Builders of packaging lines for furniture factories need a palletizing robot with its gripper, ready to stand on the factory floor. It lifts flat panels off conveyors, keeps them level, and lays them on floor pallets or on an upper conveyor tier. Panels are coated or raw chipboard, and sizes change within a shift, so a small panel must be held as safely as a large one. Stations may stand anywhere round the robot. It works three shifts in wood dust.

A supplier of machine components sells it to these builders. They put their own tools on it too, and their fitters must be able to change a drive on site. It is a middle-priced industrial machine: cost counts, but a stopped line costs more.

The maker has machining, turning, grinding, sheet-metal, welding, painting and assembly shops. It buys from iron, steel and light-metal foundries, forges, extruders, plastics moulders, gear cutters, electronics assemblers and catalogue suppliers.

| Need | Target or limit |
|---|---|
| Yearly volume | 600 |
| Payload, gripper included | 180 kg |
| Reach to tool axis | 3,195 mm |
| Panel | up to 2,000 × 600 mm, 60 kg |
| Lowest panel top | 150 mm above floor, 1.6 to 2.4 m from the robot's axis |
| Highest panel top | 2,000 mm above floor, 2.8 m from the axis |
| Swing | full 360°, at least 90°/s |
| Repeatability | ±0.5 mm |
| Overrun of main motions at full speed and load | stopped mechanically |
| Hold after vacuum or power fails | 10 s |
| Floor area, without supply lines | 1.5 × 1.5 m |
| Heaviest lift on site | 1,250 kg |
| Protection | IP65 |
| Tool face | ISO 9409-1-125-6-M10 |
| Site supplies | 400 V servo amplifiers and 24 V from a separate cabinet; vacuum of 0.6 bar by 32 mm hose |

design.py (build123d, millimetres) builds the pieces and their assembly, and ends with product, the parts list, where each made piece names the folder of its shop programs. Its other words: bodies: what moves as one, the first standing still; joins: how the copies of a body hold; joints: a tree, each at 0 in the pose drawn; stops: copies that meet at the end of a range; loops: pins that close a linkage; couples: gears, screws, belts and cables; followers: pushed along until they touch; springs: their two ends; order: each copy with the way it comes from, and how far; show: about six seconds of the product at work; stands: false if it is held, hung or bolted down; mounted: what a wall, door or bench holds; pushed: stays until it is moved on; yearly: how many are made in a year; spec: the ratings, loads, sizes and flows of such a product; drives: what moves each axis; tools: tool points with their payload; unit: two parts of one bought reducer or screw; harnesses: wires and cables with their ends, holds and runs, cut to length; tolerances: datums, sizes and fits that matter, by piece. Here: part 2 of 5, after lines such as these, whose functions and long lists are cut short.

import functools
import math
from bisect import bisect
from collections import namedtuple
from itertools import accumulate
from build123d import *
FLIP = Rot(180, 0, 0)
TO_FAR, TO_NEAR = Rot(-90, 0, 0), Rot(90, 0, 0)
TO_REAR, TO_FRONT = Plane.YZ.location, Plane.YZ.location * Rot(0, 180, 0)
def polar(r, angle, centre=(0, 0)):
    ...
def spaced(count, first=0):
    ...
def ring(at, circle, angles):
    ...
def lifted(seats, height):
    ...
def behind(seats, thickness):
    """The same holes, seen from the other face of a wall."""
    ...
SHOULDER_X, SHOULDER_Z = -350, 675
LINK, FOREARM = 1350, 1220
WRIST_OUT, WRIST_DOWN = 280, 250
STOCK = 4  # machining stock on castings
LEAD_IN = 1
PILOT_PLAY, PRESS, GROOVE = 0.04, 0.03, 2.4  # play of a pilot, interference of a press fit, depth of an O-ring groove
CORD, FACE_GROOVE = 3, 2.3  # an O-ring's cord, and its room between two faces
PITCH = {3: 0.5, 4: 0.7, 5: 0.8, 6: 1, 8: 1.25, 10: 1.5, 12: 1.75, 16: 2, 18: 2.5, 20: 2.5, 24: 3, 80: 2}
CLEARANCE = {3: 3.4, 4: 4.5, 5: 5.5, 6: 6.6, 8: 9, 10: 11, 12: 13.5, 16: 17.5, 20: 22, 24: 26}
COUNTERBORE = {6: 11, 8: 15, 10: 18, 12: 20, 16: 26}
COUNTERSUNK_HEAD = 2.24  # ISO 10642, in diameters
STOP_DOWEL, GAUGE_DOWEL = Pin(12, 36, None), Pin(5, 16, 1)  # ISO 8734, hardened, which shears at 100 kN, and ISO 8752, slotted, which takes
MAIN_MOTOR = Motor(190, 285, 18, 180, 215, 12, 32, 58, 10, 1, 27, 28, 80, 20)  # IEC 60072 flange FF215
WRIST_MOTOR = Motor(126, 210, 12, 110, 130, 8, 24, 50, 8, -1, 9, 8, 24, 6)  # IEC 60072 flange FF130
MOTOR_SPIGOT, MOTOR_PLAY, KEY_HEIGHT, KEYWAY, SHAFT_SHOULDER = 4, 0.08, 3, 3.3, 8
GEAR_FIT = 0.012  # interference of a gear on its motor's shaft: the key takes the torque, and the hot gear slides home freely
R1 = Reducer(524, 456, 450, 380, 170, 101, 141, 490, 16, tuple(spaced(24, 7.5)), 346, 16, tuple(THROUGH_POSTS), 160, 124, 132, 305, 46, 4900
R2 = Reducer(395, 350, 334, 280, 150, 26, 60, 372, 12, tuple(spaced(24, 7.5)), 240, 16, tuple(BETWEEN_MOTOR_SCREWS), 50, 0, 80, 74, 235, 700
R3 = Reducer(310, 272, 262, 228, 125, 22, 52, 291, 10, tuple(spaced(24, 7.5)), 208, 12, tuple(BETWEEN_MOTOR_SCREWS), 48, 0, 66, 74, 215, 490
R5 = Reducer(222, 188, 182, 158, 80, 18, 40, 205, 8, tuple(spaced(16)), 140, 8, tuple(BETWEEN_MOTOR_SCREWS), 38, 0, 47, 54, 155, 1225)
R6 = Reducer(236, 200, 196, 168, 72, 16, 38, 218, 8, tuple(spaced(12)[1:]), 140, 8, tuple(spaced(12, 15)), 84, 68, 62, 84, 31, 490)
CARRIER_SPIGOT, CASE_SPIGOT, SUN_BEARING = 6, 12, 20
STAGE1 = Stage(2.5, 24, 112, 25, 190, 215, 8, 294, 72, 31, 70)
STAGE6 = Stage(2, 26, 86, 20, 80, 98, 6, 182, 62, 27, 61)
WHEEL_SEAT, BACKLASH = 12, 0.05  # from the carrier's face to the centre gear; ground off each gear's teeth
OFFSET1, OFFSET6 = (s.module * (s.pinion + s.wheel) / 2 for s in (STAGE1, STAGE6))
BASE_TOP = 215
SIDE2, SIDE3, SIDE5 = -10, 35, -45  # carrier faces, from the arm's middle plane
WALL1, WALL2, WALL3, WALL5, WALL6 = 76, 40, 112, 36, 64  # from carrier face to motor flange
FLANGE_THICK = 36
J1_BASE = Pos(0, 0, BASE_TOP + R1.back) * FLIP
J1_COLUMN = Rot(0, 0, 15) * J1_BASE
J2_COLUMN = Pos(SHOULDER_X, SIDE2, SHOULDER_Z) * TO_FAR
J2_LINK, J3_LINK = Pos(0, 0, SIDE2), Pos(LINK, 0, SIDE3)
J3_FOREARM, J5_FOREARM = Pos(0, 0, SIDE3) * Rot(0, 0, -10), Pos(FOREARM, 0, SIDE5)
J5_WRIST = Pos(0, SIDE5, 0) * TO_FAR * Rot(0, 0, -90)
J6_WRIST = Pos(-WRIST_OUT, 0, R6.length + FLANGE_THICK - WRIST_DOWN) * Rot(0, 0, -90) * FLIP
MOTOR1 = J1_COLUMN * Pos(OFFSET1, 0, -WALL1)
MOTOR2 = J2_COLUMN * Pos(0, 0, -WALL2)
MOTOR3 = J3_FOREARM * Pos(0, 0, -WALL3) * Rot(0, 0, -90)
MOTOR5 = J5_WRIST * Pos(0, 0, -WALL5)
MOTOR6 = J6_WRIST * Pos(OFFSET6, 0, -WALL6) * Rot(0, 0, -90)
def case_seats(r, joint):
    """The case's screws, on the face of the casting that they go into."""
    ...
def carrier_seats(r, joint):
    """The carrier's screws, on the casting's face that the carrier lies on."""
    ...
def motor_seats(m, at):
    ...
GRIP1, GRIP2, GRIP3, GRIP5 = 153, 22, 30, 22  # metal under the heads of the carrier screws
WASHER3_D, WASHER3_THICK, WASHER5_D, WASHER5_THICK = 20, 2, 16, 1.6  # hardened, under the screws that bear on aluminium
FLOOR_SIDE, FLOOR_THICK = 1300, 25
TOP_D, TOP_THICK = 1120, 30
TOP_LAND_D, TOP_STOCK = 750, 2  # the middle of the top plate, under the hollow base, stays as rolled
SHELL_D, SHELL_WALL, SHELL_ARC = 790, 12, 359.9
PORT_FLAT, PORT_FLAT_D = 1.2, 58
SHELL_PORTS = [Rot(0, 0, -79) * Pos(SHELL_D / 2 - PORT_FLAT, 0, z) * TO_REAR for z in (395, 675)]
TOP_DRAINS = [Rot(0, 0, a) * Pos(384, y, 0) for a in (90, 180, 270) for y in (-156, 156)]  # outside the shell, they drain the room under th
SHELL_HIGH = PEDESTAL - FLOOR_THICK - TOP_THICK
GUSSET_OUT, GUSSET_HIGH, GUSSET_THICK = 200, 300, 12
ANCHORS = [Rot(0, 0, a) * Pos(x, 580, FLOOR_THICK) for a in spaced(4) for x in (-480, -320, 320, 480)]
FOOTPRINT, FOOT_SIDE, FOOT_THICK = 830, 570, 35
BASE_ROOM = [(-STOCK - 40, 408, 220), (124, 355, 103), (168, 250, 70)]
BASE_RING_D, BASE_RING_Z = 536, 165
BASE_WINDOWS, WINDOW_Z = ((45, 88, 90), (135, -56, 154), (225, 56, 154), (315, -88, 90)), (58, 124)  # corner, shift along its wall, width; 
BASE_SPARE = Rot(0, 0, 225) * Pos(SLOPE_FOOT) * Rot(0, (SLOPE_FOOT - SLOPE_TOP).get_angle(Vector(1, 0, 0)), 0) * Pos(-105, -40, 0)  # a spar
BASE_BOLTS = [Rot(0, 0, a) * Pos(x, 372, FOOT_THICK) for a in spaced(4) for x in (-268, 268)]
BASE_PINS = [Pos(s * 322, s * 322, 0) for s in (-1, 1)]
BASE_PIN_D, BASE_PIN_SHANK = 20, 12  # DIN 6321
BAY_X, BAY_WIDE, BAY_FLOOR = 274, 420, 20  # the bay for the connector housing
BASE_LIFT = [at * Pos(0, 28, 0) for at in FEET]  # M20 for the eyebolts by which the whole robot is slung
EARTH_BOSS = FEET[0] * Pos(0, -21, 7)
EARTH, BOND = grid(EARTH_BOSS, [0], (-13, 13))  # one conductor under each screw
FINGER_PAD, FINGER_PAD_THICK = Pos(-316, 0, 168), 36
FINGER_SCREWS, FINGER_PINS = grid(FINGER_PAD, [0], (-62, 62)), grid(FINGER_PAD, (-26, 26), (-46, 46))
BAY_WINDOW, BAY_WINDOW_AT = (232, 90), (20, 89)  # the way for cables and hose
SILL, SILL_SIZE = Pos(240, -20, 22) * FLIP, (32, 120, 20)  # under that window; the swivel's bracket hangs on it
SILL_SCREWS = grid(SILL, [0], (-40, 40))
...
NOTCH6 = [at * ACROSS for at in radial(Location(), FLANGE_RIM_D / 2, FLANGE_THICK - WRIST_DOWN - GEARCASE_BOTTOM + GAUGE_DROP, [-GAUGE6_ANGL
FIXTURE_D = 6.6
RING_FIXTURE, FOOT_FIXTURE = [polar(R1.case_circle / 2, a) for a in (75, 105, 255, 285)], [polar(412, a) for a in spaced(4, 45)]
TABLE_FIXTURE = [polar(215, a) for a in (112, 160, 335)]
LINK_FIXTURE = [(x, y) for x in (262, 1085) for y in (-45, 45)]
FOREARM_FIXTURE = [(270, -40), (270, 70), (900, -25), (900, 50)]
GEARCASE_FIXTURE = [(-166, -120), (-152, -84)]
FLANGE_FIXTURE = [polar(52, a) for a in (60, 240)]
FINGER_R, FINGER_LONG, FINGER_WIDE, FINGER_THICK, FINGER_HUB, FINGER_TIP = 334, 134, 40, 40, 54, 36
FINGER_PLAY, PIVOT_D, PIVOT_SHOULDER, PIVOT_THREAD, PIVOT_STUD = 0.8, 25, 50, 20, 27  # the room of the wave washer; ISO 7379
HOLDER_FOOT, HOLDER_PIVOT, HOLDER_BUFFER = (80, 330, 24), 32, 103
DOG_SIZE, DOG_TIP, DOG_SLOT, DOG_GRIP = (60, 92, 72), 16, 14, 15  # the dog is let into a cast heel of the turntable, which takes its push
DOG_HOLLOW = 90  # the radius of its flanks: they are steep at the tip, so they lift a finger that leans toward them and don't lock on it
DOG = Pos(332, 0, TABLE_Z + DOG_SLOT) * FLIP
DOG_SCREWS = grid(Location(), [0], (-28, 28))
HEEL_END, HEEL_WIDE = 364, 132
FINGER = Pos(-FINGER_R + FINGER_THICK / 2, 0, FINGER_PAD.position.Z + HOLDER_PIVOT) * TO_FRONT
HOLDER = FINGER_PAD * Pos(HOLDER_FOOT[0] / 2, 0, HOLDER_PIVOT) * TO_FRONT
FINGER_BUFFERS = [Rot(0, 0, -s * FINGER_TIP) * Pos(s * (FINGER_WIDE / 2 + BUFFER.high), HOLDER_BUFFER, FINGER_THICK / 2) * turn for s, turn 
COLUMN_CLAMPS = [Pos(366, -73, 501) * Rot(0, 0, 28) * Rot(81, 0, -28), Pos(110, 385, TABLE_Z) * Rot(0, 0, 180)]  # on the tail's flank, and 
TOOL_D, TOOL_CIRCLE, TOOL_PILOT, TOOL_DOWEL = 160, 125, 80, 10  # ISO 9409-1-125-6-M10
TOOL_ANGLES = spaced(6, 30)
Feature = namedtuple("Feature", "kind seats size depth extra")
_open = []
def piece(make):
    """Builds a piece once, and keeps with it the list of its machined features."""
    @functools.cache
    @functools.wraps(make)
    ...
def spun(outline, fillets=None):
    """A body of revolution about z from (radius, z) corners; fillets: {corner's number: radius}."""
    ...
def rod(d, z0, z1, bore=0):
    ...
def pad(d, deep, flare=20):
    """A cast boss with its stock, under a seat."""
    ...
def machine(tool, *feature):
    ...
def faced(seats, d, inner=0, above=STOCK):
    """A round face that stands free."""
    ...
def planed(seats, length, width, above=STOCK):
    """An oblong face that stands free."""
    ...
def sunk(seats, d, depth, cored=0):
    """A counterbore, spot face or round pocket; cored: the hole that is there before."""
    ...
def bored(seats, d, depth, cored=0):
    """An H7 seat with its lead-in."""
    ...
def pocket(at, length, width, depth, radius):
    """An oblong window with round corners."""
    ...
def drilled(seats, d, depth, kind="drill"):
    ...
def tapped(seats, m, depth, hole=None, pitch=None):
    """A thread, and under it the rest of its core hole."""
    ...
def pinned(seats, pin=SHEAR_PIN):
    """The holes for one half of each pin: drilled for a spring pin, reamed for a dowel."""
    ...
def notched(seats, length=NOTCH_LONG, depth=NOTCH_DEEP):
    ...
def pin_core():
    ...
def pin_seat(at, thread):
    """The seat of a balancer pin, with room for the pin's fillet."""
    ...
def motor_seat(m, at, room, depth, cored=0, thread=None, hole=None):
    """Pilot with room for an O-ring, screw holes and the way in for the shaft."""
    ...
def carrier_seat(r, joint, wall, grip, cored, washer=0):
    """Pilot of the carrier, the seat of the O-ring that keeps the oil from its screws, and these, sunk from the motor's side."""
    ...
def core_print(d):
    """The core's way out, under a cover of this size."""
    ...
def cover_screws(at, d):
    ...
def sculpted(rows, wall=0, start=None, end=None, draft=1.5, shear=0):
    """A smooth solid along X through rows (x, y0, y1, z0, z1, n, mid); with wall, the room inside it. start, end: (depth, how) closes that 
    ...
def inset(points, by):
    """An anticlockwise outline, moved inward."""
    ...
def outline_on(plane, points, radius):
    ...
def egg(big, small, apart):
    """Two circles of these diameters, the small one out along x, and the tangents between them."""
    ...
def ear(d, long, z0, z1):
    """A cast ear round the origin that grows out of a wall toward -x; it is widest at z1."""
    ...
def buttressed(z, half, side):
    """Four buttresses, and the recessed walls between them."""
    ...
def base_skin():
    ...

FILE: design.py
@functools.cache
def base_core():
    """The room under the base, its four windows, the way for the cables, and that for a key to the side covers' lower front screws."""
    sill, lintel = WINDOW_Z
    with BuildPart() as part:
        loft([buttressed(*row) for row in BASE_ROOM], ruled=True)
        add(rod(BASE_RING_D, BASE_RING_Z, BASE_TOP), mode=Mode.SUBTRACT)
        with Locations((BAY_X + 138, 0, 106)):
            Box(300, BAY_WIDE + 32, 200, mode=Mode.SUBTRACT)
        with BuildSketch(Plane(FINGER_PAD).offset(-FINGER_PAD_THICK)):
            RectangleRounded(HOLDER_FOOT[0], 160, 12)
        extrude(amount=FINGER_PAD_THICK, taper=-30, mode=Mode.SUBTRACT)
        with BuildSketch(Plane(SILL * Pos(10, 0, STOCK))):
            RectangleRounded(SILL_SIZE[0] + 20, SILL_SIZE[1], 8)
        extrude(amount=-SILL_SIZE[2] - STOCK, mode=Mode.SUBTRACT)
        add([at * rod(KEY_WAY_D, 0, 110) for at in SEAL_SCREWS[::len(SEAL_BOSSES)]])
        add(rod(R1.pilot - 2 * STOCK, 100, BASE_TOP + STOCK))
        for a, shift, width in BASE_WINDOWS:
            with BuildSketch(Plane(Rot(0, 0, a) * Pos(280, 0, (sill + lintel) / 2) * TO_REAR)):
                with Locations((shift, 0)):
                    RectangleRounded(width, lintel - sill, 14)
            extrude(amount=130)
        with BuildSketch(Plane.YZ.offset(BAY_X - 30)):
            with Locations(BAY_WINDOW_AT):
                RectangleRounded(*BAY_WINDOW, 24)
        extrude(amount=40)
    return part.part


@piece
def make_base():
    with BuildPart() as part:
        add(base_skin())
        add(base_core(), mode=Mode.SUBTRACT)
        drilled([Pos(x, y, BASE_TOP + STOCK) for x, y in RING_FIXTURE], FIXTURE_D, BASE_TOP + STOCK - BASE_RING_Z + 1, "fixture")
        drilled([Pos(x, y, FOOT_THICK + 1) for x, y in FOOT_FIXTURE], FIXTURE_D, FOOT_THICK + STOCK + 2, "fixture")
        faced([FLIP], 1020, TOP_LAND_D)
        drilled([s * FLIP for s in BASE_PINS], BASE_PIN_D, FOOT_THICK + 4, "ream")
        faced([Pos(0, 0, BASE_TOP)], BASE_RING_D + 4, R1.pilot - 2 * STOCK)
        bored([Pos(0, 0, BASE_TOP)], R1.pilot, BASE_TOP - BASE_RING_Z + 1, R1.pilot - 2 * STOCK)
        tapped(case_seats(R1, J1_BASE), R1.case_screw, 28)
        planed([FINGER_PAD], HOLDER_FOOT[0] + 2, HOLDER_FOOT[1] + 8, 3 * STOCK)
        tapped(FINGER_SCREWS, 16, 25, 29)
        pinned(FINGER_PINS, STOP_DOWEL)
        planed([BLOCK1], 44, 64)
        tapped([BLOCK1 * s for s in BLOCK_SCREWS], 6, 15)
        pinned([BLOCK1 * s for s in BLOCK_PINS], GAUGE_DOWEL)
        planed([SILL * Pos(-5, 0, 0)], SILL_SIZE[0] + 14, SILL_SIZE[1] + 4)
        tapped(SILL_SCREWS, 8, SILL_SIZE[2] + 3)
        planed(HOUSING_PADS, 80, 30)
        tapped(HOUSING_SCREWS, 8, 16)
        sunk(lifted(BASE_BOLTS, 14), 48, 14)
        drilled(BASE_BOLTS, CLEARANCE[24], FOOT_THICK + 1)
        faced([EARTH_BOSS], 54)
        tapped([EARTH, BOND], 8, 18)
        sunk(lifted(BASE_LIFT, 2), 41, 2)
        tapped(BASE_LIFT, 20, FOOT_THICK + 5)
        tapped([BASE_SPARE], 8, 12)
    return part.part


def housing_section():
    """The section of the connector housing, with a boss for each screw of the side covers."""
    with BuildSketch() as room:
        Polygon(*inset(HOUSING_OUTLINE, HOUSING_WALL), align=None)
        with Locations(*HOUSING_BOSSES):
            Circle(BOSS_R, mode=Mode.SUBTRACT)
    with BuildSketch() as sketch:
        add(outline_on(Plane.XY, HOUSING_OUTLINE, 10))
        add(room.faces().sort_by(SortBy.AREA)[-1], mode=Mode.SUBTRACT)
    return sketch.face()


def housing_blank(long):
    """With the stock on its back and sole."""
    back, sole, ramp = HOUSING_OUTLINE[2][1] - 5, HOUSING_FRONT + 10, 1.5 * STOCK
    x, z = HOUSING_REAR, FOOT_THICK
    with BuildPart() as part:
        with BuildSketch(Plane.XZ):
            add(housing_section())
            Polygon((x, z + 10), (x + STOCK, z + 10 + ramp), (x + STOCK, back - ramp), (x, back), align=None)
            Polygon((sole, z), (sole + ramp, z - STOCK), (x - 10 - ramp, z - STOCK), (x - 10, z), align=None)
        extrude(amount=long / 2, both=True)
        extrude(outline_on(Plane.XZ, inset(HOUSING_OUTLINE, HOUSING_WALL), 4), HOUSING_WIDE / 2 - BOSS_LONG, both=True, mode=Mode.SUBTRACT)
    return part.part


@piece
def make_connector_housing():
    deep, high = HOUSING_REAR - HOUSING_FRONT, HOUSING_OUTLINE[-1][1] - FOOT_THICK
    middle = Pos(HOUSING_FRONT + deep / 2, 0, FOOT_THICK + high / 2)
    with BuildPart() as part:
        add(housing_blank(HOUSING_WIDE + 2 * STOCK))
        planed([middle * Pos(deep / 2, 0, 0) * TO_REAR], HOUSING_WIDE + 4 * STOCK, high)
        planed([middle * Pos(0, 0, -high / 2) * FLIP], deep, HOUSING_WIDE + 4 * STOCK)
        planed([middle * turn * Pos(0, 0, HOUSING_WIDE / 2) for turn in (TO_NEAR, TO_FAR)], deep + STOCK, high + STOCK)
        sunk(GROMMETS, GROMMET_HOLE, HOUSING_WALL + 1)
        pocket(PANEL, *PANEL_WINDOW, HOUSING_WALL + 1, 15)
        tapped([*PANEL_SCREWS, PANEL_EARTH], 5, HOUSING_WALL + 2)
        drilled(behind(HOUSING_SCREWS, 0), CLEARANCE[8], HOUSING_WALL + 1)
        tapped(SIDE_SCREWS + SEAL_SCREWS, 6, 15)
    return part.part


# ---------------------------------------------------------------- column
def column_body(wall=0):
    """Drum, flank and tail, less the link arm's room and the window; with wall, the room inside."""
    with BuildPart() as part:
        add(sculpted(COLUMN_ROWS, wall, shear=COLUMN_LEAN, **COLUMN_ENDS))
        extrude(outline_on(Plane.XZ.offset(wall - DRUM_BACK), inset(LINK_ROOM, -wall), 20 + wall), 500, dir=(0, 1, 0), mode=Mode.SUBTRACT)
        loft([outline_on(Plane.XZ.offset(out), inset(FLANK_WINDOW, draft - wall), 12 + wall) for out, draft in ((20 - wall, 5), (300, -3))], ruled=True, mode=Mode.SUBTRACT)
    return part.part


def wells(wall=0):
    """The cable well and the A1 motor's, which widen upward by their draft; with wall, the metal round them."""
    def well(d, z0, z1):
        return spun([(0, z0), *((d / 2 + wall + z * math.tan(math.radians(1)), z) for z in (z0, z1)), (0, z1)])
    return [Pos(0, 0, TABLE_TOP) * well(CABLE_WELL_D, -6 - 8 * wall, 600), MOTOR1 * FLIP * well(MOTOR_WELL_D, -16 - 6 * wall, 600)]


def buttress(side):
    """A stop lug of A2, with a flat face for its buffer at x = 0."""
    half, inward = LUG2_WIDE / 2, side * LUG2_INWARD
    with BuildPart() as part:
        extrude(outline_on(Plane.XY, [(0, -half), (LUG2_LONG, inward - half), (LUG2_LONG, inward + half), (0, half)], 4), -LUG2_HIGH, taper=-3)
        split(bisect_by=Plane(Pos(half, 0, 0) * Rot(0, 27, 0)), keep=Keep.BOTTOM)
    return part.part


def heel():
    low = TABLE_Z - STOCK
    with BuildPart() as part:
        with BuildSketch(Plane.XZ):
            Polygon((245, low), (HEEL_END, low), (HEEL_END, low + 42), (305, TABLE_TOP - 6), (245, TABLE_TOP - 6), align=None)
        extrude(amount=HEEL_WIDE / 2, both=True)
        fillet(part.edges().filter_by(lambda edge: edge.center().Z > low + 1), 6)
    return part.part


@functools.cache
def column_skin():
    r = TABLE_D / 2
    with BuildPart() as part:
        add(column_body())
        add(COLUMN_PIN * spun([(0, STOCK), (PIN_BOSS / 2, STOCK), (PIN_BOSS / 2 + 3, -100), (0, -100)], {2: 20}))
        add([*wells(), COLUMN_PIN * pin_core()], mode=Mode.SUBTRACT)
        add(spun([(0, TABLE_Z - STOCK), (r, TABLE_Z - STOCK), (r - 3, TABLE_TOP - 12), (r - 70, TABLE_TOP), (0, TABLE_TOP)], {2: 16, 3: 70}))
        add(MOTOR1 * FLIP * spun([(0, STOCK), (124, STOCK), (130, -7), (156, -12), (150, -40), (92, -80), (0, -80)], {3: 6, 4: 30}))
        add([J2_COLUMN * Pos(0, 0, CARRIER_SPIGOT) * pad(R2.carrier + 36, 8), STAND1 * Pos(36, 0, 0) * pad(62, 10, 10)])
        add([at * Pos(0, 0, -STOCK) * pad(d, deep, 35) for at, d, deep in ((COLUMN_CLAMPS[0], 60, 14), (DRUM_SPARE, 18, 2))])
        add([heel(), *(at * buttress(side) for side, at in LUGS2.items()), *(at * Pos(0, 0, -STOCK) * pad(LIFT_BOSS_D, 24, 15) for at in COLUMN_LIFT)])
        add([Pos(GAUGE1.position) * Rot(0, 0, -90) * ear(44, 40, STOCK, -EAR1_THICK - STOCK), NOTCH2[0] * Pos(-2, 0, 0) * spun([(0, STOCK), (20, STOCK), (20, -22), (0, -70)], {2: 20})])
    return part.part


def motor_pocket(wall=0):
    """The pocket of the A2 motor, drawn out toward the rear for its plugs; with wall, the metal round it."""
    floor = MOTOR2 * Rot(0, 0, 45) * FLIP
    with BuildPart() as part:
        loft([floor * Pos(0, 0, z) * egg(POCKET_D + more, POCKET_NOSE_D + more, POCKET_NOSE) for z, more in ((-8 - 4 * wall, 2 * wall - 8), (290, 2 * wall + 8))])
        if not wall:
            add(floor * spun([(0, STOCK), (137, STOCK), (144, -10), (0, -10)]), mode=Mode.SUBTRACT)
            add(floor * rod(60, -WALL2 - 40, 10))
    return part.part


@functools.cache
def column_cores():
    """The motor pocket, the rooms in drum and tail, a groove under the turntable that goes round the pinion, and the gear room."""
    with BuildPart() as rooms:
        add(column_body(COLUMN_WALL))
        add(motor_pocket(COLUMN_WALL), mode=Mode.SUBTRACT)
        add([rod(TABLE_D + 10, 300, TABLE_TOP + 2), *wells(COLUMN_WALL)], mode=Mode.SUBTRACT)
        with BuildSketch(Plane.XZ):
            Polygon(*BETWEEN_ROOMS, align=None)
        extrude(amount=TABLE_D, both=True, mode=Mode.SUBTRACT)
        add([COLUMN_PIN * rod(PIN_BOSS - 2, -96, 0), *(at * rod(LIFT_BOSS_D - 6, -40, 0) for at in COLUMN_LIFT)], mode=Mode.SUBTRACT)
        with Locations((SHOULDER_X, DRUM_BACK, TABLE_TOP + 40)):
            Box(*FEED_RIB, mode=Mode.SUBTRACT)
        add(CABLE_WAY * TO_REAR * rod(CABLE_WAY_D, 60, 260))
        with BuildSketch(Plane(TAIL_EYE)):
            Ellipse(52, 42)
        extrude(amount=420)
        add(TAIL_PORT * rod(60, 0, 130))
    *_, tail_room, drum_room = rooms.solids().sort_by(SortBy.VOLUME)
    groove = spun([(197, 310), (235, 310), (236.5, TABLE_Z - STOCK - 1), (234, 406), (198, 406), (196, TABLE_Z - STOCK - 1)], {3: 10, 4: 10}) - MOTOR1 * rod(STAGE1.pinion_room + 22, 0, 130)
    return motor_pocket() + drum_room, tail_room, groove, spun([(0, 310), (STAGE1.room / 2 - STOCK, 310), (STAGE1.room / 2 - STOCK, 399), (TUBE1_D / 2 - STOCK, 399), (TUBE1_D / 2 - STOCK, 460), (0, 460)])


@piece
def make_column():
    room = WHEEL_SEAT + STAGE1.width + STAGE1.screw + 2
    with BuildPart() as part:
        add(column_skin())
        for core in column_cores():
            add(core, mode=Mode.SUBTRACT)
        drilled([Pos(x, y, TABLE_TOP + 4) for x, y in TABLE_FIXTURE], FIXTURE_D, 24, "fixture")
        under = J1_COLUMN * Pos(0, 0, CARRIER_SPIGOT)
        planed([Pos(HEEL_END - 42, 0, TABLE_Z) * Rot(0, 180, 0)], 92, HEEL_WIDE + 8)
        faced([under], TABLE_D + 40, STAGE1.room - 2 * STOCK)
        faced(behind([GAUGE1], EAR1_THICK), 50)
        pocket(DOG * Pos(3, 0, DOG_SLOT), DOG_SIZE[0] + 30, DOG_SIZE[1] + 0.05, DOG_SLOT, 11)
        bored([under], R1.carrier, CARRIER_SPIGOT, STAGE1.room - 2 * STOCK)
        sunk([J1_COLUMN], STAGE1.room, room - STOCK - 0.5, STAGE1.room - 2 * STOCK)
        sunk(lifted([J1_COLUMN], STOCK + 0.5 - room), STAGE1.room, STOCK + 0.5, TUBE1_D - 2 * STOCK)
        sunk([J1_COLUMN], R1.face_ring + 2 * CORD, FACE_GROOVE, STAGE1.room)
        bored([J1_COLUMN * Pos(0, 0, -room)], TUBE1_D, 36, TUBE1_D - 2 * STOCK)
        tapped(carrier_seats(R1, J1_COLUMN), R1.carrier_screw, 32)
        tapped(CARRIER_PLATE_SCREWS, 10, 20)
        tapped([DOG * s for s in DOG_SCREWS], 12, 23)
        sunk(lifted([GAUGE1], STOCK), 30, STOCK)
        tapped([GAUGE1], 12, 12, EAR1_THICK + 2, 1.5)
        faced([MOTOR1 * FLIP], 256)
        faced([STAND1 * Pos(36, 0, 0)], 66)
        tapped([STAND1 * s for s in stand_screws(COLUMN_STAND)], 8, 14)
        motor_seat(MAIN_MOTOR, MOTOR1, STAGE1.pinion_room, STAGE1.pinion_depth, thread=MOTOR1_THREAD, hole=MOTOR1_HOLE)
        faced([J2_COLUMN * Pos(0, 0, CARRIER_SPIGOT)], R2.carrier + 44, 60)
        faced([MOTOR2 * FLIP], 282, 60)
        carrier_seat(R2, J2_COLUMN, WALL2, GRIP2, 60)
        motor_seat(MAIN_MOTOR, MOTOR2, 68, WALL2 + 1, 60)
        pin_seat(COLUMN_PIN, 22)
        tapped(PLUGS["column"], 12, 13, 24, 1.5)
        faced(NOTCH2, 58)
        notched(NOTCH2)
        tapped(COLUMN_LIFT, 16, 28, 32)
        tapped([DRUM_SPARE, COLUMN_CLAMPS[0]], 8, 14, 26)
    return part.part


# ---------------------------------------------------------------- link arm
def link_hub(d, seat):
    return spun([(0, seat - STOCK), (d / 2 - 3, seat - STOCK), (d / 2, LINK_MID), (d / 2 - 1, LINK_MID + 24), (d / 2 - 60, LINK_MID + 62), (0, LINK_MID + 62)], {3: 30})


@functools.cache
def link_skin():
    with BuildPart() as part:
        add(sculpted(LINK_ROWS, **LINK_ENDS))
        add([link_hub(HUB2_D, SIDE2 + R2.back), Pos(LINK, 0, 0) * link_hub(HUB3_D, SIDE3 + R3.back)])
        add([at * pad(d + 4, 30) for at, d in LINK_COVERS] + [at * pad(60, 24, 35) for at in LINK_CLAMPS])
        add([LINK_PIN * pad(PIN_BOSS, BALANCER_FACE - LINK_MID, 2), STOP3_PAD * pad(124, 14)])
        add([GAUGE3 * ear(48, 30, end, LINK_MID - GAUGE3.position.Z) for end in (-24, GAUGE3_SUNK)])
        add([GAUGE2 * ear(EAR2_D, 26, -1, -EAR2_THICK - STOCK), GAUGE2 * pad(21, 2, 2)])
        add(LINK_PIN * pin_core(), mode=Mode.SUBTRACT)
    return part.part


def vent_print():
    return LINK_VENT * spun([(0, -24), (LINK_VENT_D / 2 + 1, -24), (LINK_VENT_D / 2 - 1, 24), (0, 24)])


def reducer_room(r, joint, wall=0):
    """The cast bowl that a reducer's case reaches into; with wall, the metal round it."""
    if wall:
        deep = r.back + 35
        return joint * spun([(0, 0), (r.flange / 2 + 40, 0), (r.flange / 2 + 40, deep), (r.pilot / 2 + wall + 6, deep), (r.pilot / 2 + wall - 4, deep + 14), (r.pilot / 2 + wall - 5, r.length + 4 + wall), (0, r.length + 4 + wall)], {5: 6})
    return joint * spun([(0, r.back - 30), (r.pilot / 2 - 6, r.back - 30), (r.pilot / 2 - 3, r.back - STOCK), (r.body / 2 + 2, r.length + 4), (0, r.length + 4)], {3: 6})


@functools.cache
def link_core():
    with BuildPart() as part:
        add(sculpted(LINK_ROWS, LINK_WALL, **LINK_ENDS))
        add([reducer_room(R2, J2_LINK, LINK_WALL), reducer_room(R3, J3_LINK, LINK_WALL)], mode=Mode.SUBTRACT)
        add([LINK_PIN * rod(PIN_BOSS + 2, -CRANK_BOSS_DEEP, 0), LINK_LIFT * rod(LIFT_BOSS_D - 6, -42, 0), *(J3_LINK * Pos(p) * rod(34, R3.back, R3.back + 27) for p in STOP3.pins)], mode=Mode.SUBTRACT)
        add([vent_print(), *(at * core_print(d) for at, d in LINK_COVERS)])
    return part.part

@piece
def make_link_arm():
    with BuildPart() as part:
        add(link_skin())
        add([reducer_room(R2, J2_LINK), reducer_room(R3, J3_LINK)], mode=Mode.SUBTRACT)
        add(link_core(), mode=Mode.SUBTRACT)
        drilled([s for x, y in LINK_FIXTURE for s in (Pos(x, y, 244), Pos(x, y, 58) * FLIP)], FIXTURE_D, 56, "fixture")
        tapped(PLUGS["link"], 12, 14, 58, 1.5)
        for at, d in LINK_COVERS:
            faced([at], d + 10, d - 2 * COVER_RIM - 6)
            tapped(cover_screws(at, d), 6, 11)
        faced(LINK_CLAMPS, 76)
        tapped(LINK_CLAMPS, 8, 14)
        pin_seat(LINK_PIN, 18)
        faced(behind([GAUGE2], EAR2_THICK), 60)
        sunk(lifted([GAUGE2], STOCK), 22, STOCK)
        tapped([GAUGE2], 12, EAR2_THICK + 3, pitch=1.5)
        sunk(lifted([GAUGE3], GAUGE3_SUNK), 34, GAUGE3_SUNK)
        tapped([GAUGE3], 12, 12, 26, 1.5)
        tapped([LINK_LIFT], 16, 30, 34)
        for r, joint, d, stop in ((R2, J2_LINK, HUB2_D, STOP2), (R3, J3_LINK, HUB3_D, STOP3)):
            seat = joint * Pos(0, 0, r.back) * FLIP
            faced([seat], d, r.body)
            bored([seat], r.pilot, CASE_SPIGOT + 2, r.body)
            tapped(case_seats(r, joint), r.case_screw, 2 * r.case_screw)
            tapped(behind(ring(joint, stop.circle, stop.angles), -r.back), stop.screw, 2 * stop.screw + 2)
            pinned([joint * Pos(x, y, r.back) * FLIP for x, y in stop.pins], STOP_DOWEL)
        faced([STOP3_PAD], 134)
    return part.part


# ---------------------------------------------------------------- forearm
@functools.cache
def forearm_skin():
    near, far, seat = SIDE3 - WALL3, SIDE3 + CARRIER_SPIGOT, SIDE5 + R5.back
    r, tip = ELBOW_D / 2, TIP_D / 2
    with BuildPart() as part:
        add(sculpted(FOREARM_ROWS))
        add(spun([(0, near - STOCK), (r - 22, near - STOCK), (r, near + 18), (r, far - 12), (r - 14, far + STOCK), (0, far + STOCK)], {2: 20, 3: 12}))
        add(Pos(FOREARM, 0, 0) * spun([(0, seat - STOCK), (tip, seat - STOCK), (tip, TIP_FAR), (0, TIP_FAR)], {2: 34}))
        add([at * pad(d + 4, 24) for at, d in FOREARM_COVERS] + [FOREARM_CLAMPS[0] * pad(48, 34, 8), FOREARM_CLAMPS[1] * pad(48, 22, 30), FOREARM_CLIP * pad(56, 18, 30)])
        add([at * pad(LUG3_D, 90, 2.5) for at in LUGS3] + [NOTCH5[0] * Pos(-6, 0, 0) * pad(36, 42, 3)])
    return part.part


@functools.cache
def forearm_core():
    elbow, tip = ELBOW_D / 2 - FOREARM_WALL, TIP_D / 2 - FOREARM_WALL
    with BuildPart() as part:
        add(sculpted(FOREARM_ROWS[1:], FOREARM_WALL))
        add(spun([(0, SIDE3 - WALL3 + 16), (elbow, SIDE3 - WALL3 + 16), (elbow, SIDE3 - 14), (0, SIDE3 - 14)], {1: 8, 2: 8}))
        add(Pos(FOREARM, 0, 0) * spun([(0, 50), (tip, 50), (tip, TIP_FAR - FOREARM_WALL), (0, TIP_FAR - FOREARM_WALL)], {2: 24}))
        add([at * rod(LUG3_D + more, -180, 0) for at, more in zip(LUGS3, (16, -6))], mode=Mode.SUBTRACT)
        add([rod(R3.carrier + 20, -100, 100), reducer_room(R5, J5_FOREARM, FOREARM_WALL + 2)], mode=Mode.SUBTRACT)
        add([at * core_print(d) for at, d in FOREARM_COVERS])
        add([at * rod(30, -26, 0) for at in FOREARM_CLAMPS], mode=Mode.SUBTRACT)
    return part.part


def elbow_core():
    """The oil room between the A3 motor and its reducer."""
    return MOTOR3 * spun([(0, -30), (82, -30), (78, WALL3 - 22), (0, WALL3 - 22)], {2: 14})


@piece
def make_forearm():
    with BuildPart() as part:
        add(forearm_skin())
        add([forearm_core(), elbow_core(), tip_core()], mode=Mode.SUBTRACT)
        drilled([s for (x, y), z in zip(FOREARM_FIXTURE, (-8, -8, 57, 57)) for s in (Pos(x, y, z + 58), Pos(x, y, z - 58) * FLIP)], FIXTURE_D, 30, "fixture")
        tapped(PLUGS["forearm"], 12, 14, 26, 1.5)
        faced(LUGS3, LUG3_D + 4)
        planed([at * Pos(0, -BUFFER3.d / 2 - 4.5, 11) * TO_FAR for at in BUFFERS3], 52, 22, BUFFER3.d + 2 * STOCK)
        tapped(BUFFERS3, BUFFER_THREAD, BUFFER_STUD + 3)
        faced([J3_FOREARM * Pos(0, 0, CARRIER_SPIGOT)], ELBOW_D - 16)
        faced([MOTOR3 * FLIP], ELBOW_D - 32, 160)
        carrier_seat(R3, J3_FOREARM, WALL3, GRIP3, 0, WASHER3_D)
        sunk([J3_FOREARM], 60, 23)
        bored([MOTOR3 * FLIP], MAIN_MOTOR.pilot, MOTOR_SPIGOT + FACE_GROOVE, 160)
        tapped(motor_seats(MAIN_MOTOR, MOTOR3), MAIN_MOTOR.screw, 24)
        seat = J5_FOREARM * Pos(0, 0, R5.back) * FLIP
        faced([seat], TIP_D + 4, R5.body - 8)
        faced(NOTCH5, 52)
        notched(NOTCH3 + NOTCH5)
        bored([seat], R5.pilot, R5.length - R5.back - 4, R5.body - 8)
        tapped(case_seats(R5, J5_FOREARM), R5.case_screw, 20)
        for at, d in FOREARM_COVERS:
            faced([at], d + 10, d - 2 * COVER_RIM - 6)
            tapped(cover_screws(at, d), 6, 11)
        faced([*FOREARM_CLAMPS, FOREARM_CLIP], 64)
        tapped(FOREARM_CLAMPS, 8, 18)
        tapped(clip_screws(FOREARM_CLIP), 6, 12)
    return part.part


def tip_core():
    return J5_FOREARM * spun([(0, -70), (R5.body / 2 + 1, -70), (R5.body / 2 - 1, R5.length + 4), (0, R5.length + 4)], {2: 5})


# ---------------------------------------------------------------- swing frame
@functools.cache
def swing_skin():
    rim = SIDE5 + CARRIER_SPIGOT - 1
    with BuildPart() as part:
        for z in (GEARCASE_BOTTOM, GEARCASE_TOP + 2):
            extrude(Pos(-WRIST_OUT, 0, GEARCASE_PARTING) * Rot(0, 0, -90) * egg(GEARCASE_D, GEARCASE_NOSE_D, OFFSET6), z - GEARCASE_PARTING, taper=1)
        fillet(part.edges().group_by(Axis.Z)[-1], 12)
        fillet(part.edges().group_by(Axis.Z)[0], 6)
        add(sculpted(NECK_ROWS))
        add(TO_FAR * spun([(0, CUP_NEAR), (CUP_D / 2 - 4, CUP_NEAR), (CUP_D / 2, rim), (R5.body / 2, rim), (R5.body / 2 - 1, rim + STOCK), (0, rim + STOCK)], {1: 10}))
        add(GAUGE5 * ear(42, 24, -17, STOCK))
    return part.part


@functools.cache
def swing_cores():
    """The A5 motor's pocket, the room for the A6 reducer and its gears, and the hollow of neck and nose, which is open below"""
    top = -(WHEEL_SEAT + STAGE6.width + STAGE6.screw + 2) + STOCK
    r, skirt, recess = STAGE6.room / 2 - STOCK, R6.flange / 2 - 1, R5.carrier / 2 - STOCK
    axis = Pos(-WRIST_OUT, 0, GEARCASE_BOTTOM)
    with BuildPart() as hollow:
        add(sculpted(NECK_ROWS, SWING_WALL))
        extrude(axis * Pos(0, 0, -30) * Rot(0, 0, -90) * egg(GEARCASE_D - 2 * SWING_WALL - 4, GEARCASE_NOSE_D - 2 * SWING_WALL, OFFSET6), 104)
        add(axis * spun([(0, -40), (GEARCASE_D / 2, -40), (GEARCASE_D / 2, 26), (skirt + 2, 40), (skirt + 2, 200), (0, 200)]), mode=Mode.SUBTRACT)
        add([MOTOR6 * rod(STAGE6.pinion_room + 20, 0, 150), MOTOR6 * rod(GEARCASE_NOSE_D + 12, -60, 24), TO_FAR * rod(CUP_D - 10, -200, 0)], mode=Mode.SUBTRACT)
    cup = [(0, 190), (CUP_POCKET_D / 2 + 6, 190), (CUP_POCKET_D / 2, STOCK), (19, STOCK), (19, -WALL5 - STOCK), (recess, -WALL5 - STOCK), (recess, -WALL5 - 30), (0, -WALL5 - 30)]
    room = J6_WRIST * spun([(0, top), (r, top), (r, R6.front + STOCK), (skirt, R6.front + STOCK), (skirt, 70), (0, 70)])
    return MOTOR5 * FLIP * spun(cup, {2: 4}), room + MOTOR6 * rod(STAGE6.pinion_room - 2 * STOCK, -20, STAGE6.pinion_depth - STOCK), hollow.solids().sort_by(SortBy.VOLUME)[-1]


@piece
def make_swing_frame():
    room, top = WHEEL_SEAT + STAGE6.width + STAGE6.screw + 2, GEARCASE_LID
    with BuildPart() as part:
        add(swing_skin())
        add(list(swing_cores()), mode=Mode.SUBTRACT)
        drilled([s for x, y in GEARCASE_FIXTURE for s in (Pos(x, y, 0), Pos(x, y, -160) * FLIP)], FIXTURE_D, 60, "fixture")
        tapped(PLUGS["wrist"], 12, 14, 44, 1.5)
        sunk(lifted([GAUGE5], STOCK), 32, STOCK)
        tapped([GAUGE5], 12, 12, 19, 1.5)
        faced([SWING_GATE], 60)
        tapped([BLOCK6 * s for s in BLOCK_SCREWS], 6, 15)
        pinned([BLOCK6 * s for s in BLOCK_PINS], GAUGE_DOWEL)
        sunk([Pos(-WRIST_OUT, 0, GEARCASE_BOTTOM) * FLIP], R6.flange + 4, GEARCASE_SEAT - GEARCASE_BOTTOM, STAGE6.room - 2 * STOCK)
        bored([J6_WRIST * Pos(0, 0, R6.front)], R6.pilot, R6.front - 7, STAGE6.room - 2 * STOCK)
        sunk(lifted([J6_WRIST], 7), STAGE6.room, room + 6 - STOCK, STAGE6.room - 2 * STOCK)
        sunk(lifted([J6_WRIST], STOCK + 1 - room), STAGE6.room, STOCK + 1)
        tapped(case_seats(R6, J6_WRIST), R6.case_screw, 20)
        sunk(lifted([MOTOR6 * FLIP], 24), 172, 24)
        pocket(top * Pos(-98, 25, 3), 90, 146, 3, 11)
        pocket(top * Pos(15, 88, 3), 220, 100, 3, 11)
        sunk(lifted([top], 3), SWIVEL_FOOT + 4, 3)
        tapped([top * s for s in SWIVEL_SCREWS], 5, 12)
        motor_seat(WRIST_MOTOR, MOTOR6, STAGE6.pinion_room, STAGE6.pinion_depth)
        sunk([top], TUBE6_D + 3, WALL6 - room + 1)
        bored([top], SEAL6_D, SEAL6_WIDE, TUBE6_D + 3)
        tapped(WRIST_BRACKET_SCREWS, 8, 18)
        tapped(clip_screws(WRIST_CLIP), 6, 12)
        sunk([J5_WRIST * Pos(0, 0, CARRIER_SPIGOT + STOCK)], R5.body + 2, STOCK, R5.carrier - 2 * STOCK)
        sunk(lifted([MOTOR5 * FLIP], STOCK + 1), CUP_POCKET_D - 12, STOCK + 1)
        carrier_seat(R5, J5_WRIST, WALL5, GRIP5, 0, WASHER5_D)
        motor_seat(WRIST_MOTOR, MOTOR5, 46, WALL5 + 1)
    return part.part


# ---------------------------------------------------------------- pedestal
@piece
def make_floor_plate():
    with BuildPart() as part:
        with BuildSketch():
            RectangleRounded(FLOOR_SIDE, FLOOR_SIDE, 20)
            with Locations(*((a.position.X, a.position.Y) for a in ANCHORS)):
                Circle(CLEARANCE[24] / 2, mode=Mode.SUBTRACT)
        extrude(amount=FLOOR_THICK)
    return part.part


@piece
def make_pedestal_shell():
    with BuildPart() as part:
        with BuildSketch(Plane.XZ):
            with Locations((SHELL_D / 2, 0)):
                Rectangle(SHELL_WALL, SHELL_HIGH, align=(Align.MAX, Align.MIN))
        revolve(axis=Axis.Z, revolution_arc=SHELL_ARC)
        sunk(lifted(SHELL_PORTS, PORT_FLAT), PORT_FLAT_D, PORT_FLAT)
        tapped(SHELL_PORTS, HOSE_D, SOCKET_BACK + 1, pitch=1.5)
    return part.part


@piece
def make_top_plate():
    """Once the pedestal is welded, the ring that the base stands on is faced flat and drilled."""
    with BuildPart() as part:
        add(rod(TOP_D, -TOP_THICK, TOP_STOCK))
        machine(rod(TOP_D + 4, 0, TOP_STOCK, TOP_LAND_D), "band", [Location()], TOP_D, TOP_STOCK, TOP_LAND_D)
        tapped(lifted(BASE_BOLTS, -FOOT_THICK), 24, TOP_THICK + 6)
        drilled(BASE_PINS, BASE_PIN_SHANK, TOP_THICK + 2, "ream")
        drilled(TOP_DRAINS, 12, TOP_THICK + 1)
    return part.part


def plate(corners, thick, radius, holes=()):
    """A flat blank with round corners; holes: (seats, diameter)."""
    with BuildPart() as part:
        with BuildSketch():
            add(outline_on(Plane.XY, corners, radius))
            for seats, d in holes:
                with Locations(*((s.position.X, s.position.Y) for s in seats)):
                    Circle(d / 2, mode=Mode.SUBTRACT)
        extrude(amount=thick, dir=(0, 0, 1))
    return part.part


def oblong(length, width):
    return [(-length / 2, -width / 2), (length / 2, -width / 2), (length / 2, width / 2), (-length / 2, width / 2)]


def on_top(seats, z):
    return [Pos(s.position.X, s.position.Y, z) for s in seats]


@piece
def make_gusset():
    with BuildPart() as part:
        with BuildSketch():
            Polygon((20, 0), (GUSSET_OUT, 0), (GUSSET_OUT, 20), (20, GUSSET_HIGH), (0, GUSSET_HIGH), (0, 20), align=None)
        extrude(amount=GUSSET_THICK)
    return part.part


# ---------------------------------------------------------------- covers and brackets
@piece
def make_side_cover():
    return plate(HOUSING_OUTLINE, SIDE_THICK, 10, [([Pos(p) for p in HOUSING_BOSSES], CLEARANCE[6])])


@piece
def make_connector_plate():
    holes = [([PANEL.inverse() * s for s in (*PANEL_SCREWS, PANEL_EARTH)], CLEARANCE[5]), (BOARD_POSTS, 4.2), (X30_SCREWS, CLEARANCE[4]), ([X31], 20.2), ([X91], 16.2), ([UNION], HOSE_D + 0.2)]
    with BuildPart() as part:
        add(plate(oblong(*PANEL_SIZE), COVER_THICK, 6, holes))
        with BuildSketch(X30):
            RectangleRounded(X30_SIZE[0] - 24, X30_SIZE[1] - 12, 3)
        extrude(amount=COVER_THICK, mode=Mode.SUBTRACT)
    return part.part


@piece
def make_side_gasket():
    with BuildPart() as part:
        with BuildSketch():
            add(housing_section())
            with Locations(*HOUSING_BOSSES):
                Circle(CLEARANCE[6] / 2, mode=Mode.SUBTRACT)
        extrude(amount=GASKET_THICK, dir=(0, 0, 1))
    return part.part


@piece
def make_plate_gasket():
    with BuildPart() as part:
        add(plate(oblong(2 * SEAM_X + SEAM_WIDE, 2 * SEAM_Y + SEAM_WIDE), GASKET_THICK, 6, [([PANEL.inverse() * s for s in (*PANEL_SCREWS, PANEL_EARTH)], CLEARANCE[5])]))
        with BuildSketch():
            RectangleRounded(2 * SEAM_X - SEAM_WIDE, 2 * SEAM_Y - SEAM_WIDE, 6)
        extrude(amount=GASKET_THICK, mode=Mode.SUBTRACT)
    return part.part


@piece
def make_resolver_board():
    return plate(oblong(*BOARD_SIZE), BOARD_THICK, 3, [(BOARD_HOLES, 3.2)])


@piece
def make_cover(d):
    with BuildPart() as part:
        with BuildSketch():
            Circle(d / 2)
            with Locations(*cover_screws(Location(), d)):
                Circle(CLEARANCE[6] / 2, mode=Mode.SUBTRACT)
        extrude(amount=COVER_THICK)
    return part.part


@piece
def make_conduit_carrier():
    x, y, _ = COLUMN_CLAMPS[1].position
    with BuildPart() as part:
        add(plate([*(polar(236, a) for a in (88, 67, 46)), polar(275, 46), (x + 30, y + 60), (x - 30, y + 60), polar(275, 88)], BRACKET_THICK, 10, [(CARRIER_PLATE_SCREWS, CLEARANCE[10])]))
        tapped(on_top(COLUMN_CLAMPS[1:], BRACKET_THICK), 8, BRACKET_THICK + 3)
    return part.part


def bend(at, long):
    """A square bend of plate along z, whose outer faces lie on x = 0 and y = 0."""
    outer = STAND_BEND + STAND_THICK
    with BuildPart() as part:
        with BuildSketch():
            Rectangle(outer, outer, align=Align.MIN)
            with Locations((outer, outer)):
                Circle(outer, mode=Mode.INTERSECT)
                Circle(STAND_BEND, mode=Mode.SUBTRACT)
        extrude(amount=long)
    return at.location * part.part


def leaf(start, corners, end, radius=6):
    """A flat of a bent plate, from one end of its bend round to the other; its free corners are rounded."""
    with BuildSketch() as sketch:
        Polygon(start, *corners, end, align=None)
        fillet([sketch.vertices().sort_by_distance((*p, 0))[0] for p in corners], radius)
    return sketch.face()


def hose_bracket_leaves():
    """The foot, and the leg as it hangs from its bend toward -x."""
    half, x, leg = VALVE_SIZE[1] / 2, STAND_BEND + STAND_THICK - BRACKET_OUT, STAND_BEND - BRACKET_LEG
    return leaf((x, -half), BRACKET_FOOT, (x, half)), leaf((0, half), [(leg, half), (leg, -half)], (0, -half))


@piece
def make_hose_bracket():
    foot, leg = hose_bracket_leaves()
    with BuildPart() as part:
        extrude(foot, STAND_THICK, dir=(0, 0, 1))
        add(bend(Plane((-BRACKET_OUT, -VALVE_SIZE[1] / 2, STAND_THICK), (1, 0, 0), (0, 1, 0)), VALVE_SIZE[1]))
        extrude(Pos(-BRACKET_OUT, 0, -STAND_BEND) * Rot(0, -90, 0) * leg, STAND_THICK, dir=(1, 0, 0))
        drilled(lifted([GEARCASE_LID.inverse() * s for s in WRIST_BRACKET_SCREWS], STAND_THICK), CLEARANCE[8], STAND_THICK + 1)
        tapped([VALVE_AT * s for s in VALVE_SCREWS] + clip_screws(HOSE_CLAMP, HOSE_CLIP), 6, STAND_THICK + 2)
    return part.part


@piece
def make_swivel_bracket():
    end, y = SILL.position.X + SILL_SIZE[0] / 2 - 2, SILL.position.Y
    with BuildPart() as part:
        add(plate([(-42, -56), (140, -86), (end, y - SILL_SIZE[1] / 2), (end, y + SILL_SIZE[1] / 2), (-42, 56)], BRACKET_THICK, 10))
        drilled(on_top(SILL_SCREWS, BRACKET_THICK), CLEARANCE[8], BRACKET_THICK + 1)
        tapped(on_top([BASE_CLAMP], BRACKET_THICK), 8, BRACKET_THICK + 3)
        tapped(on_top([AXIS_SWIVEL * s for s in AXIS_SWIVEL_SCREWS], BRACKET_THICK), 5, BRACKET_THICK + 2)
    return part.part


@piece
def make_stand(stand):
    """An angle of plate; its foot points along x, and the clamp sits on its back."""
    t = STAND_THICK
    with BuildPart() as part:
        with BuildSketch(Plane.XZ) as angle:
            Polygon((0, 0), (stand.foot, 0), (stand.foot, t), (t, t), (t, stand.high), (0, stand.high), align=None)
            fillet(angle.vertices().sort_by_distance((t, t, 0))[0], STAND_BEND)
            fillet(angle.vertices().sort_by_distance((0, 0, 0))[0], STAND_BEND + t)
        extrude(amount=stand.wide / 2, both=True)
        drilled(lifted(stand_screws(stand), t), CLEARANCE[8], t + 1)
        drilled([JAWS * s for s in lifted(JAW_SCREWS, -JAW_DEEP)], CLEARANCE[6], t + 1)
    return part.part


@piece
def make_jaw(deep):
    """One half of the clamp that holds the standpipe and, in rubber bushes, the two bundles beside it."""
    half, back = JAW_WIDE / 2, COLUMN_STAND.wide / 2
    with BuildPart() as part:
        with BuildSketch():
            add(outline_on(Plane.XY, [(JAW_GAP / 2, -half), (18, -half), (deep, -back), (deep, back), (18, half), (JAW_GAP / 2, half)], 3))
            Circle(PIPE_D / 2, mode=Mode.SUBTRACT)
            with GridLocations(1, 2 * BUSH_Y, 1, 2):
                Circle(BUSH_D / 2, mode=Mode.SUBTRACT)
        extrude(amount=JAW_THICK / 2, both=True)
        if deep == CAP_DEEP:
            drilled(behind(JAW_SCREWS, deep), CLEARANCE[6], deep)
        else:
            tapped(lifted(JAW_SCREWS, -JAW_GAP / 2) + behind(JAW_SCREWS, deep), 6, 18)
    return part.part


@piece
def make_standpipe():
    with BuildPart() as part:
        add(rod(PIPE_D, 0, PIPE_LONG, PIPE_D - 2 * PIPE_WALL))
    return part.part


@piece
def make_feed_pipe(long):
    with BuildPart() as part:
        add(rod(FEED_D, 0, long, FEED_BORE))
    return part.part


def turned(outline, fillets=None):
    """Adds a turned body from its (radius, z) corners, and keeps them for the lathe."""
    _open[-1].append(Feature("turn", [], outline, 0, fillets))
    add(spun(outline, fillets))


def stud_end(m, length):
    """The corners of a threaded end under z = 0, from its tip to its relief."""
    root, relief = m / 2 - PITCH[m] * 0.8, 2 * PITCH[m]
    return [(0, -length), (root, -length), (m / 2, -length + m / 2 - root), (m / 2, -relief), (root, -relief), (root, 0)]


@piece
def make_clamp_post():
    r, bore = POST_D / 2, CLEARANCE[8] / 2
    with BuildPart() as part:
        turned([(bore, 0), (r - 1, 0), (r, 1), (r, POST_HIGH - 1), (r - 1, POST_HIGH), (bore, POST_HIGH)])
    return part.part


# ---------------------------------------------------------------- stops
@piece
def make_buffer(b):
    r = b.d / 2
    with BuildPart() as part:
        turned([*stud_end(BUFFER_THREAD, BUFFER_STUD), (r, 0), (r, b.high - 2), (r - 2, b.high), (0, b.high)])
    return part.part


def stop_buffers(stop):
    return [Rot(0, 0, a) * Pos(stop.r, 0, BUFFER.d / 2 + 1) * turn for a, turn in zip(stop.span, (TO_NEAR, TO_FAR))]


def stop_screws(stop):
    return ring(Pos(0, 0, STOP_THICK - stop.sunk), stop.circle, stop.angles)


def segment_place(r, stop):
    """It lies on the link arm beside the reducer's flange."""
    return Pos(0, 0, r.back) * Rot(0, 0, sum(stop.span)) * FLIP


@piece
def make_stop_segment(stop):
    (a, b), inner, outer = stop.span, stop.r - STOP_WIDE / 2, stop.r + STOP_WIDE / 2
    with BuildPart() as part:
        with BuildSketch():
            with BuildLine():
                one, two = CenterArc((0, 0), inner, a, b - a), CenterArc((0, 0), outer, a, b - a)
                Line(one @ 0, two @ 0)
                Line(one @ 1, two @ 1)
            make_face()
        extrude(amount=STOP_THICK)
        if stop.sunk:
            sunk(lifted(stop_screws(stop), stop.sunk), COUNTERBORE[stop.screw], stop.sunk)
        drilled(stop_screws(stop), CLEARANCE[stop.screw], STOP_THICK - stop.sunk + 0.2)
        drilled([Pos(p) * FLIP for p in stop.pins], STOP_DOWEL.d, STOP_THICK + 2, "ream")
        if stop is STOP2:
            tapped(stop_buffers(stop), BUFFER_THREAD, BUFFER_STUD + 3)
            drilled([(J2_LINK * segment_place(R2, stop)).inverse() * GAUGE2 * Pos(0, 0, -EAR2_THICK)], 14, STOP_THICK + 1)
    return part.part


def holder_outline(stock=0):
    """A foot, an eye for the finger's pivot, and two wedges that back the buffers."""
    _, wide, foot = HOLDER_FOOT
    crest, floor = (Rot(0, 0, -FINGER_TIP) * Pos(FINGER_WIDE / 2 + BUFFER.high, HOLDER_BUFFER + 32)).position, foot - HOLDER_PIVOT
    half = [(wide / 2, -HOLDER_PIVOT - stock), (wide / 2, floor), (crest.X + 14, crest.Y), (crest.X, crest.Y), (crest.X - (crest.Y - floor) * math.tan(math.radians(FINGER_TIP)), floor)]
    with BuildSketch() as sketch:
        Polygon(*half, *((-x, y) for x, y in reversed(half)), align=None)
        fillet(sketch.vertices().sort_by(Axis.Y)[2:], 5)
        Circle(FINGER_HUB / 2)
    return sketch.face()


@piece
def make_finger_holder():
    thick, _, foot = HOLDER_FOOT
    pivot = HOLDER.inverse() * FINGER
    face, seat = pivot.position.Z, PIVOT_SHOULDER - FINGER_THICK - FINGER_PLAY
    with BuildPart() as part:
        extrude(holder_outline(), thick)
        sunk([Pos(0, 0, thick)], FINGER_HUB + 3, thick - face)
        sunk([pivot], PIVOT_D, seat)
        tapped(lifted([pivot], -seat), PIVOT_THREAD, face)
        drilled(behind([HOLDER.inverse() * s for s in FINGER_SCREWS], 0), CLEARANCE[16], foot + 1)
        drilled(behind([HOLDER.inverse() * s for s in FINGER_PINS], 0), STOP_DOWEL.d, foot + 2, "ream")
        tapped([pivot * s for s in FINGER_BUFFERS], BUFFER_THREAD, BUFFER_STUD + 3)
    return part.part


@piece
def make_stop_finger():
    with BuildPart() as part:
        with BuildSketch():
            RectangleRounded(FINGER_WIDE, FINGER_LONG, 4, align=(Align.CENTER, Align.MIN))
            Circle(FINGER_HUB / 2)
        extrude(amount=FINGER_THICK)
        drilled([Pos(0, 0, FINGER_THICK)], PIVOT_D, FINGER_THICK + 2, "ream")
    return part.part

def dog_outline():
    _, wide, high = DOG_SIZE
    root, tip = (wide / 2, DOG_SLOT), (DOG_TIP / 2, high)
    with BuildSketch() as sketch:
        with BuildLine():
            Line((wide / 2, 0), root)
            RadiusArc(root, tip, DOG_HOLLOW)
            mirror(about=Plane.YZ)
            for x, y in ((wide / 2, 0), tip):
                Line((-x, y), (x, y))
        make_face()
    return sketch.face()


@piece
def make_stop_dog():
    long, _, high = DOG_SIZE
    with BuildPart() as part:
        extrude(Plane.YZ * dog_outline(), long / 2, both=True)
        sunk(lifted(DOG_SCREWS, high), 24, high - DOG_GRIP)
        drilled(lifted(DOG_SCREWS, DOG_GRIP), CLEARANCE[12], DOG_GRIP + 0.2)
    return part.part


@piece
def make_gauge_block():
    thick, _, high = GAUGE_BLOCK
    with BuildPart() as part:
        Box(*GAUGE_BLOCK, align=(Align.CENTER, Align.CENTER, Align.MIN))
        drilled(lifted(BLOCK_SCREWS, high), CLEARANCE[6], high + 1)
        pinned(behind(BLOCK_PINS, 0), GAUGE_DOWEL)
        tapped([BLOCK_GAUGE], 12, 12, thick + 0.5, 1.5)
    return part.part


@piece
def make_notch_block():
    high = NOTCH1[0].position.Z
    with BuildPart() as part:
        Box(*GAUGE_BLOCK[:2], high, align=(Align.CENTER, Align.CENTER, Align.MIN))
        sunk(lifted(BLOCK_SCREWS, high), COUNTERBORE[6], high - NOTCH_BLOCK_GRIP)
        drilled(behind(BLOCK_SCREWS, 0), CLEARANCE[6], NOTCH_BLOCK_GRIP + 1)
        pinned(behind(BLOCK_PINS, 0), GAUGE_DOWEL)
        notched(NOTCH1)
    return part.part


# ---------------------------------------------------------------- bought: gears, case hardened and ground, which come with their reducers
def gear_outline(module, teeth):
    """Involute teeth of 20 degrees, the first on +x."""
    pitch_r = module * teeth / 2
    base, tip, root = pitch_r * math.cos(math.radians(20)), pitch_r + module, pitch_r - 1.25 * module

    def half_angle(r):
        roll = math.acos(min(base / r, 1))
        return math.degrees((math.pi * module / 2 - BACKLASH) / (2 * pitch_r) + math.tan(math.radians(20)) - math.radians(20) - math.tan(roll) + roll)

    edges = []
    for a in spaced(teeth):
        up, down = ([polar(r, a + side * half_angle(r)) for r in (root + (tip - root) * k / 6 for k in range(7))] for side in (-1, 1))
        edges += [Edge.make_spline(up), Edge.make_line(up[-1], down[-1]), Edge.make_spline(down[::-1]), Edge.make_line(down[0], polar(root, a + 360 / teeth - half_angle(root)))]
    return Face(Wire(edges))


def gear_web(m):
    """The outer face of the web by which a screw holds a gear against the shoulder of the motor's shaft."""
    return m.shaft_length + m.screw / 2 + 3


def shaft_socket(m):
    """The room for shaft, key and screw in a motor's gear."""
    r, floor, head, hole = (m.shaft - GEAR_FIT) / 2, m.shaft_length + 0.5, COUNTERSUNK_HEAD * m.screw / 2, CLEARANCE[m.screw] / 2
    with BuildPart() as part:
        add(spun([(0, SHAFT_SHOULDER), (r + 0.5, SHAFT_SHOULDER), (r, SHAFT_SHOULDER + LEAD_IN), (r, floor), (hole, floor), (hole, gear_web(m) - head + hole), (head + 0.3, gear_web(m) + 0.3), (head + 0.3, 200), (0, 200)]))
        with BuildSketch(Plane.XY.offset(SHAFT_SHOULDER)):
            Rectangle(m.shaft / 2 + KEYWAY, m.key, align=(Align.MIN, Align.CENTER))  # keyway DIN 6885
        extrude(amount=floor - SHAFT_SHOULDER)
    return part.part


@piece
def make_pinion(stage, m):
    with BuildPart() as part:
        extrude(Pos(0, 0, gear_web(m)) * gear_outline(stage.module, stage.pinion), -stage.pinion_width)
        add(rod(m.shaft + 18, SHAFT_SHOULDER, gear_web(m)))
        add(shaft_socket(m), mode=Mode.SUBTRACT)
    return part.part


@piece
def make_centre_gear(stage):
    r = stage.bore / 2
    with BuildPart() as part:
        extrude(gear_outline(stage.module, stage.wheel), stage.width)
        add(spun([(0, 0), (r + LEAD_IN, 0), (r, LEAD_IN), (r, stage.width), (0, stage.width)]), mode=Mode.SUBTRACT)
        drilled(ring(Pos(0, 0, stage.width), stage.circle, spaced(6)), CLEARANCE[stage.screw], stage.width + 1)
    return part.part


# ---------------------------------------------------------------- tubes and flange
def ring_groove(r, z):
    """The corners of a groove for a 3 mm O-ring, in rising z."""
    return [(r, z - 2), (r - GROOVE, z - 2), (r - GROOVE, z + 2), (r, z + 2)]


@piece
def make_a1_cable_tube():
    bore, r, spigot, rim = TUBE1_BORE / 2, TUBE1_D / 2 - 0.05, R1.hollow / 2 - 0.05, TUBE1_CIRCLE / 2 + 7
    top, seat, end = J1_BASE.position.Z - TABLE_TOP, R1.length, R1.length + TUBE1_FLANGE
    with BuildPart() as part:
        turned([(bore + 2, top), (r - 1, top), (r, top + 3), *ring_groove(r, TUBE1_RINGS[0]), (r, seat - 26), (spigot, seat - 20), *ring_groove(spigot, TUBE1_RINGS[1]),
                (spigot, seat), (rim, seat), (rim, end), (bore + 5, end), (bore, end - 5), (bore, top + 2)])
        drilled(lifted(TUBE1_SCREWS, TUBE1_FLANGE), CLEARANCE[6], TUBE1_FLANGE + 1)
    return part.part


@piece
def make_tube_liner():
    """It keeps the cables off the steel tube, and is flared at both ends."""
    bore, r, collar, end = LINER_BORE / 2, TUBE1_BORE / 2 + 0.045, TUBE1_D / 2 - 1, J1_BASE.position.Z - R1.length - TUBE1_FLANGE - TABLE_TOP
    with BuildPart() as part:
        turned([(bore + 6, end), (r - 1, end), (r, end + 3), (r, 0), (collar, 0), (collar, LINER_COLLAR), (bore + 6, LINER_COLLAR), (bore, LINER_COLLAR - 20), (bore, end + 20)])
    return part.part


@piece
def make_a6_hose_tube():
    bore, r, top, end = PASSAGE / 2, (TUBE6_D + 2 * PRESS) / 2, -WALL6 - 2, R6.length + TUBE6_SEAT
    with BuildPart() as part:
        turned([(bore, top), (r - 0.8, top), (r, top + 2), (r, end - 2), (r - 0.8, end), (bore, end)])
    return part.part


@piece
def make_tool_flange():
    cup, rim, pilot, tube = R6.carrier / 2, TOOL_D / 2 - 0.015, TOOL_PILOT / 2, TUBE6_D / 2
    face, ring_seat, oil_way = Pos(0, 0, FLANGE_THICK), R6.face_ring / 2 + CORD, R6.face_ring / 2 - 4
    with BuildPart() as part:
        turned([(cup + 1, -5), (FLANGE_RIM_D / 2, -5), (FLANGE_RIM_D / 2, FLANGE_RIM), (rim, FLANGE_RIM + 4), (rim, FLANGE_THICK - 1), (rim - 1, FLANGE_THICK), (pilot + 1, FLANGE_THICK), (pilot, FLANGE_THICK - 1), (pilot, FLANGE_THICK - 8),
                (PASSAGE / 2, FLANGE_THICK - 8), (PASSAGE / 2, TUBE6_SEAT), (tube, TUBE6_SEAT), (tube, FACE_GROOVE + 1), (tube + 1, FACE_GROOVE),
                (ring_seat, FACE_GROOVE), (ring_seat, 0), (cup, 0), (cup, -4)])
        drilled([Pos(x, y, FLANGE_THICK) for x, y in FLANGE_FIXTURE], FIXTURE_D, FLANGE_THICK + 1, "fixture")
        screws = ring(face, R6.carrier_circle, R6.carrier_angles)
        sunk(screws, COUNTERBORE[8], FLANGE_THICK - GRIP5)
        drilled(lifted(screws, GRIP5 - FLANGE_THICK), CLEARANCE[8], GRIP5 + 1)
        tapped(ring(face, TOOL_CIRCLE, TOOL_ANGLES), 10, 18)
        drilled(ring(face, TOOL_CIRCLE, [0]), TOOL_DOWEL, 12, "ream")
        notched(NOTCH6)
        tapped(DRAIN6, 10, 10, 13, 1)
        drilled(lifted(DRAIN6, -13), 5, FLANGE_RIM_D / 2 - 13 - oil_way + 1)
        drilled([Pos(-oil_way, 0, FACE_GROOVE) * FLIP], 5, FLANGE_RIM / 2 - FACE_GROOVE)
    return part.part


# ---------------------------------------------------------------- balancer
def cored_hole(eye):
    return eye.bearing.d - 8 - 2 * STOCK


def cast_eye(eye, end, *necks):
    """A ring about y, which parts in its middle, with its neck, whose end is drafted both ways."""
    r, half, hole = eye.d / 2, eye.wide / 2, cored_hole(eye) / 2
    with BuildPart() as part:
        add([TO_NEAR * spun([(0, -half), (r - 1, -half), (r, 0), (r - 1, half), (0, half)], {1: 6, 3: 6}), *necks])
        add(TO_NEAR * spun([(0, -r), (hole + 1.5, -r), (hole, 0), (hole + 1.5, r), (0, r)]), mode=Mode.SUBTRACT)
        for draft in (-2, 2):
            split(bisect_by=Plane(Pos(0, 0, end) * Rot(draft, 0, 0)), keep=Keep.BOTTOM)
    return part.part
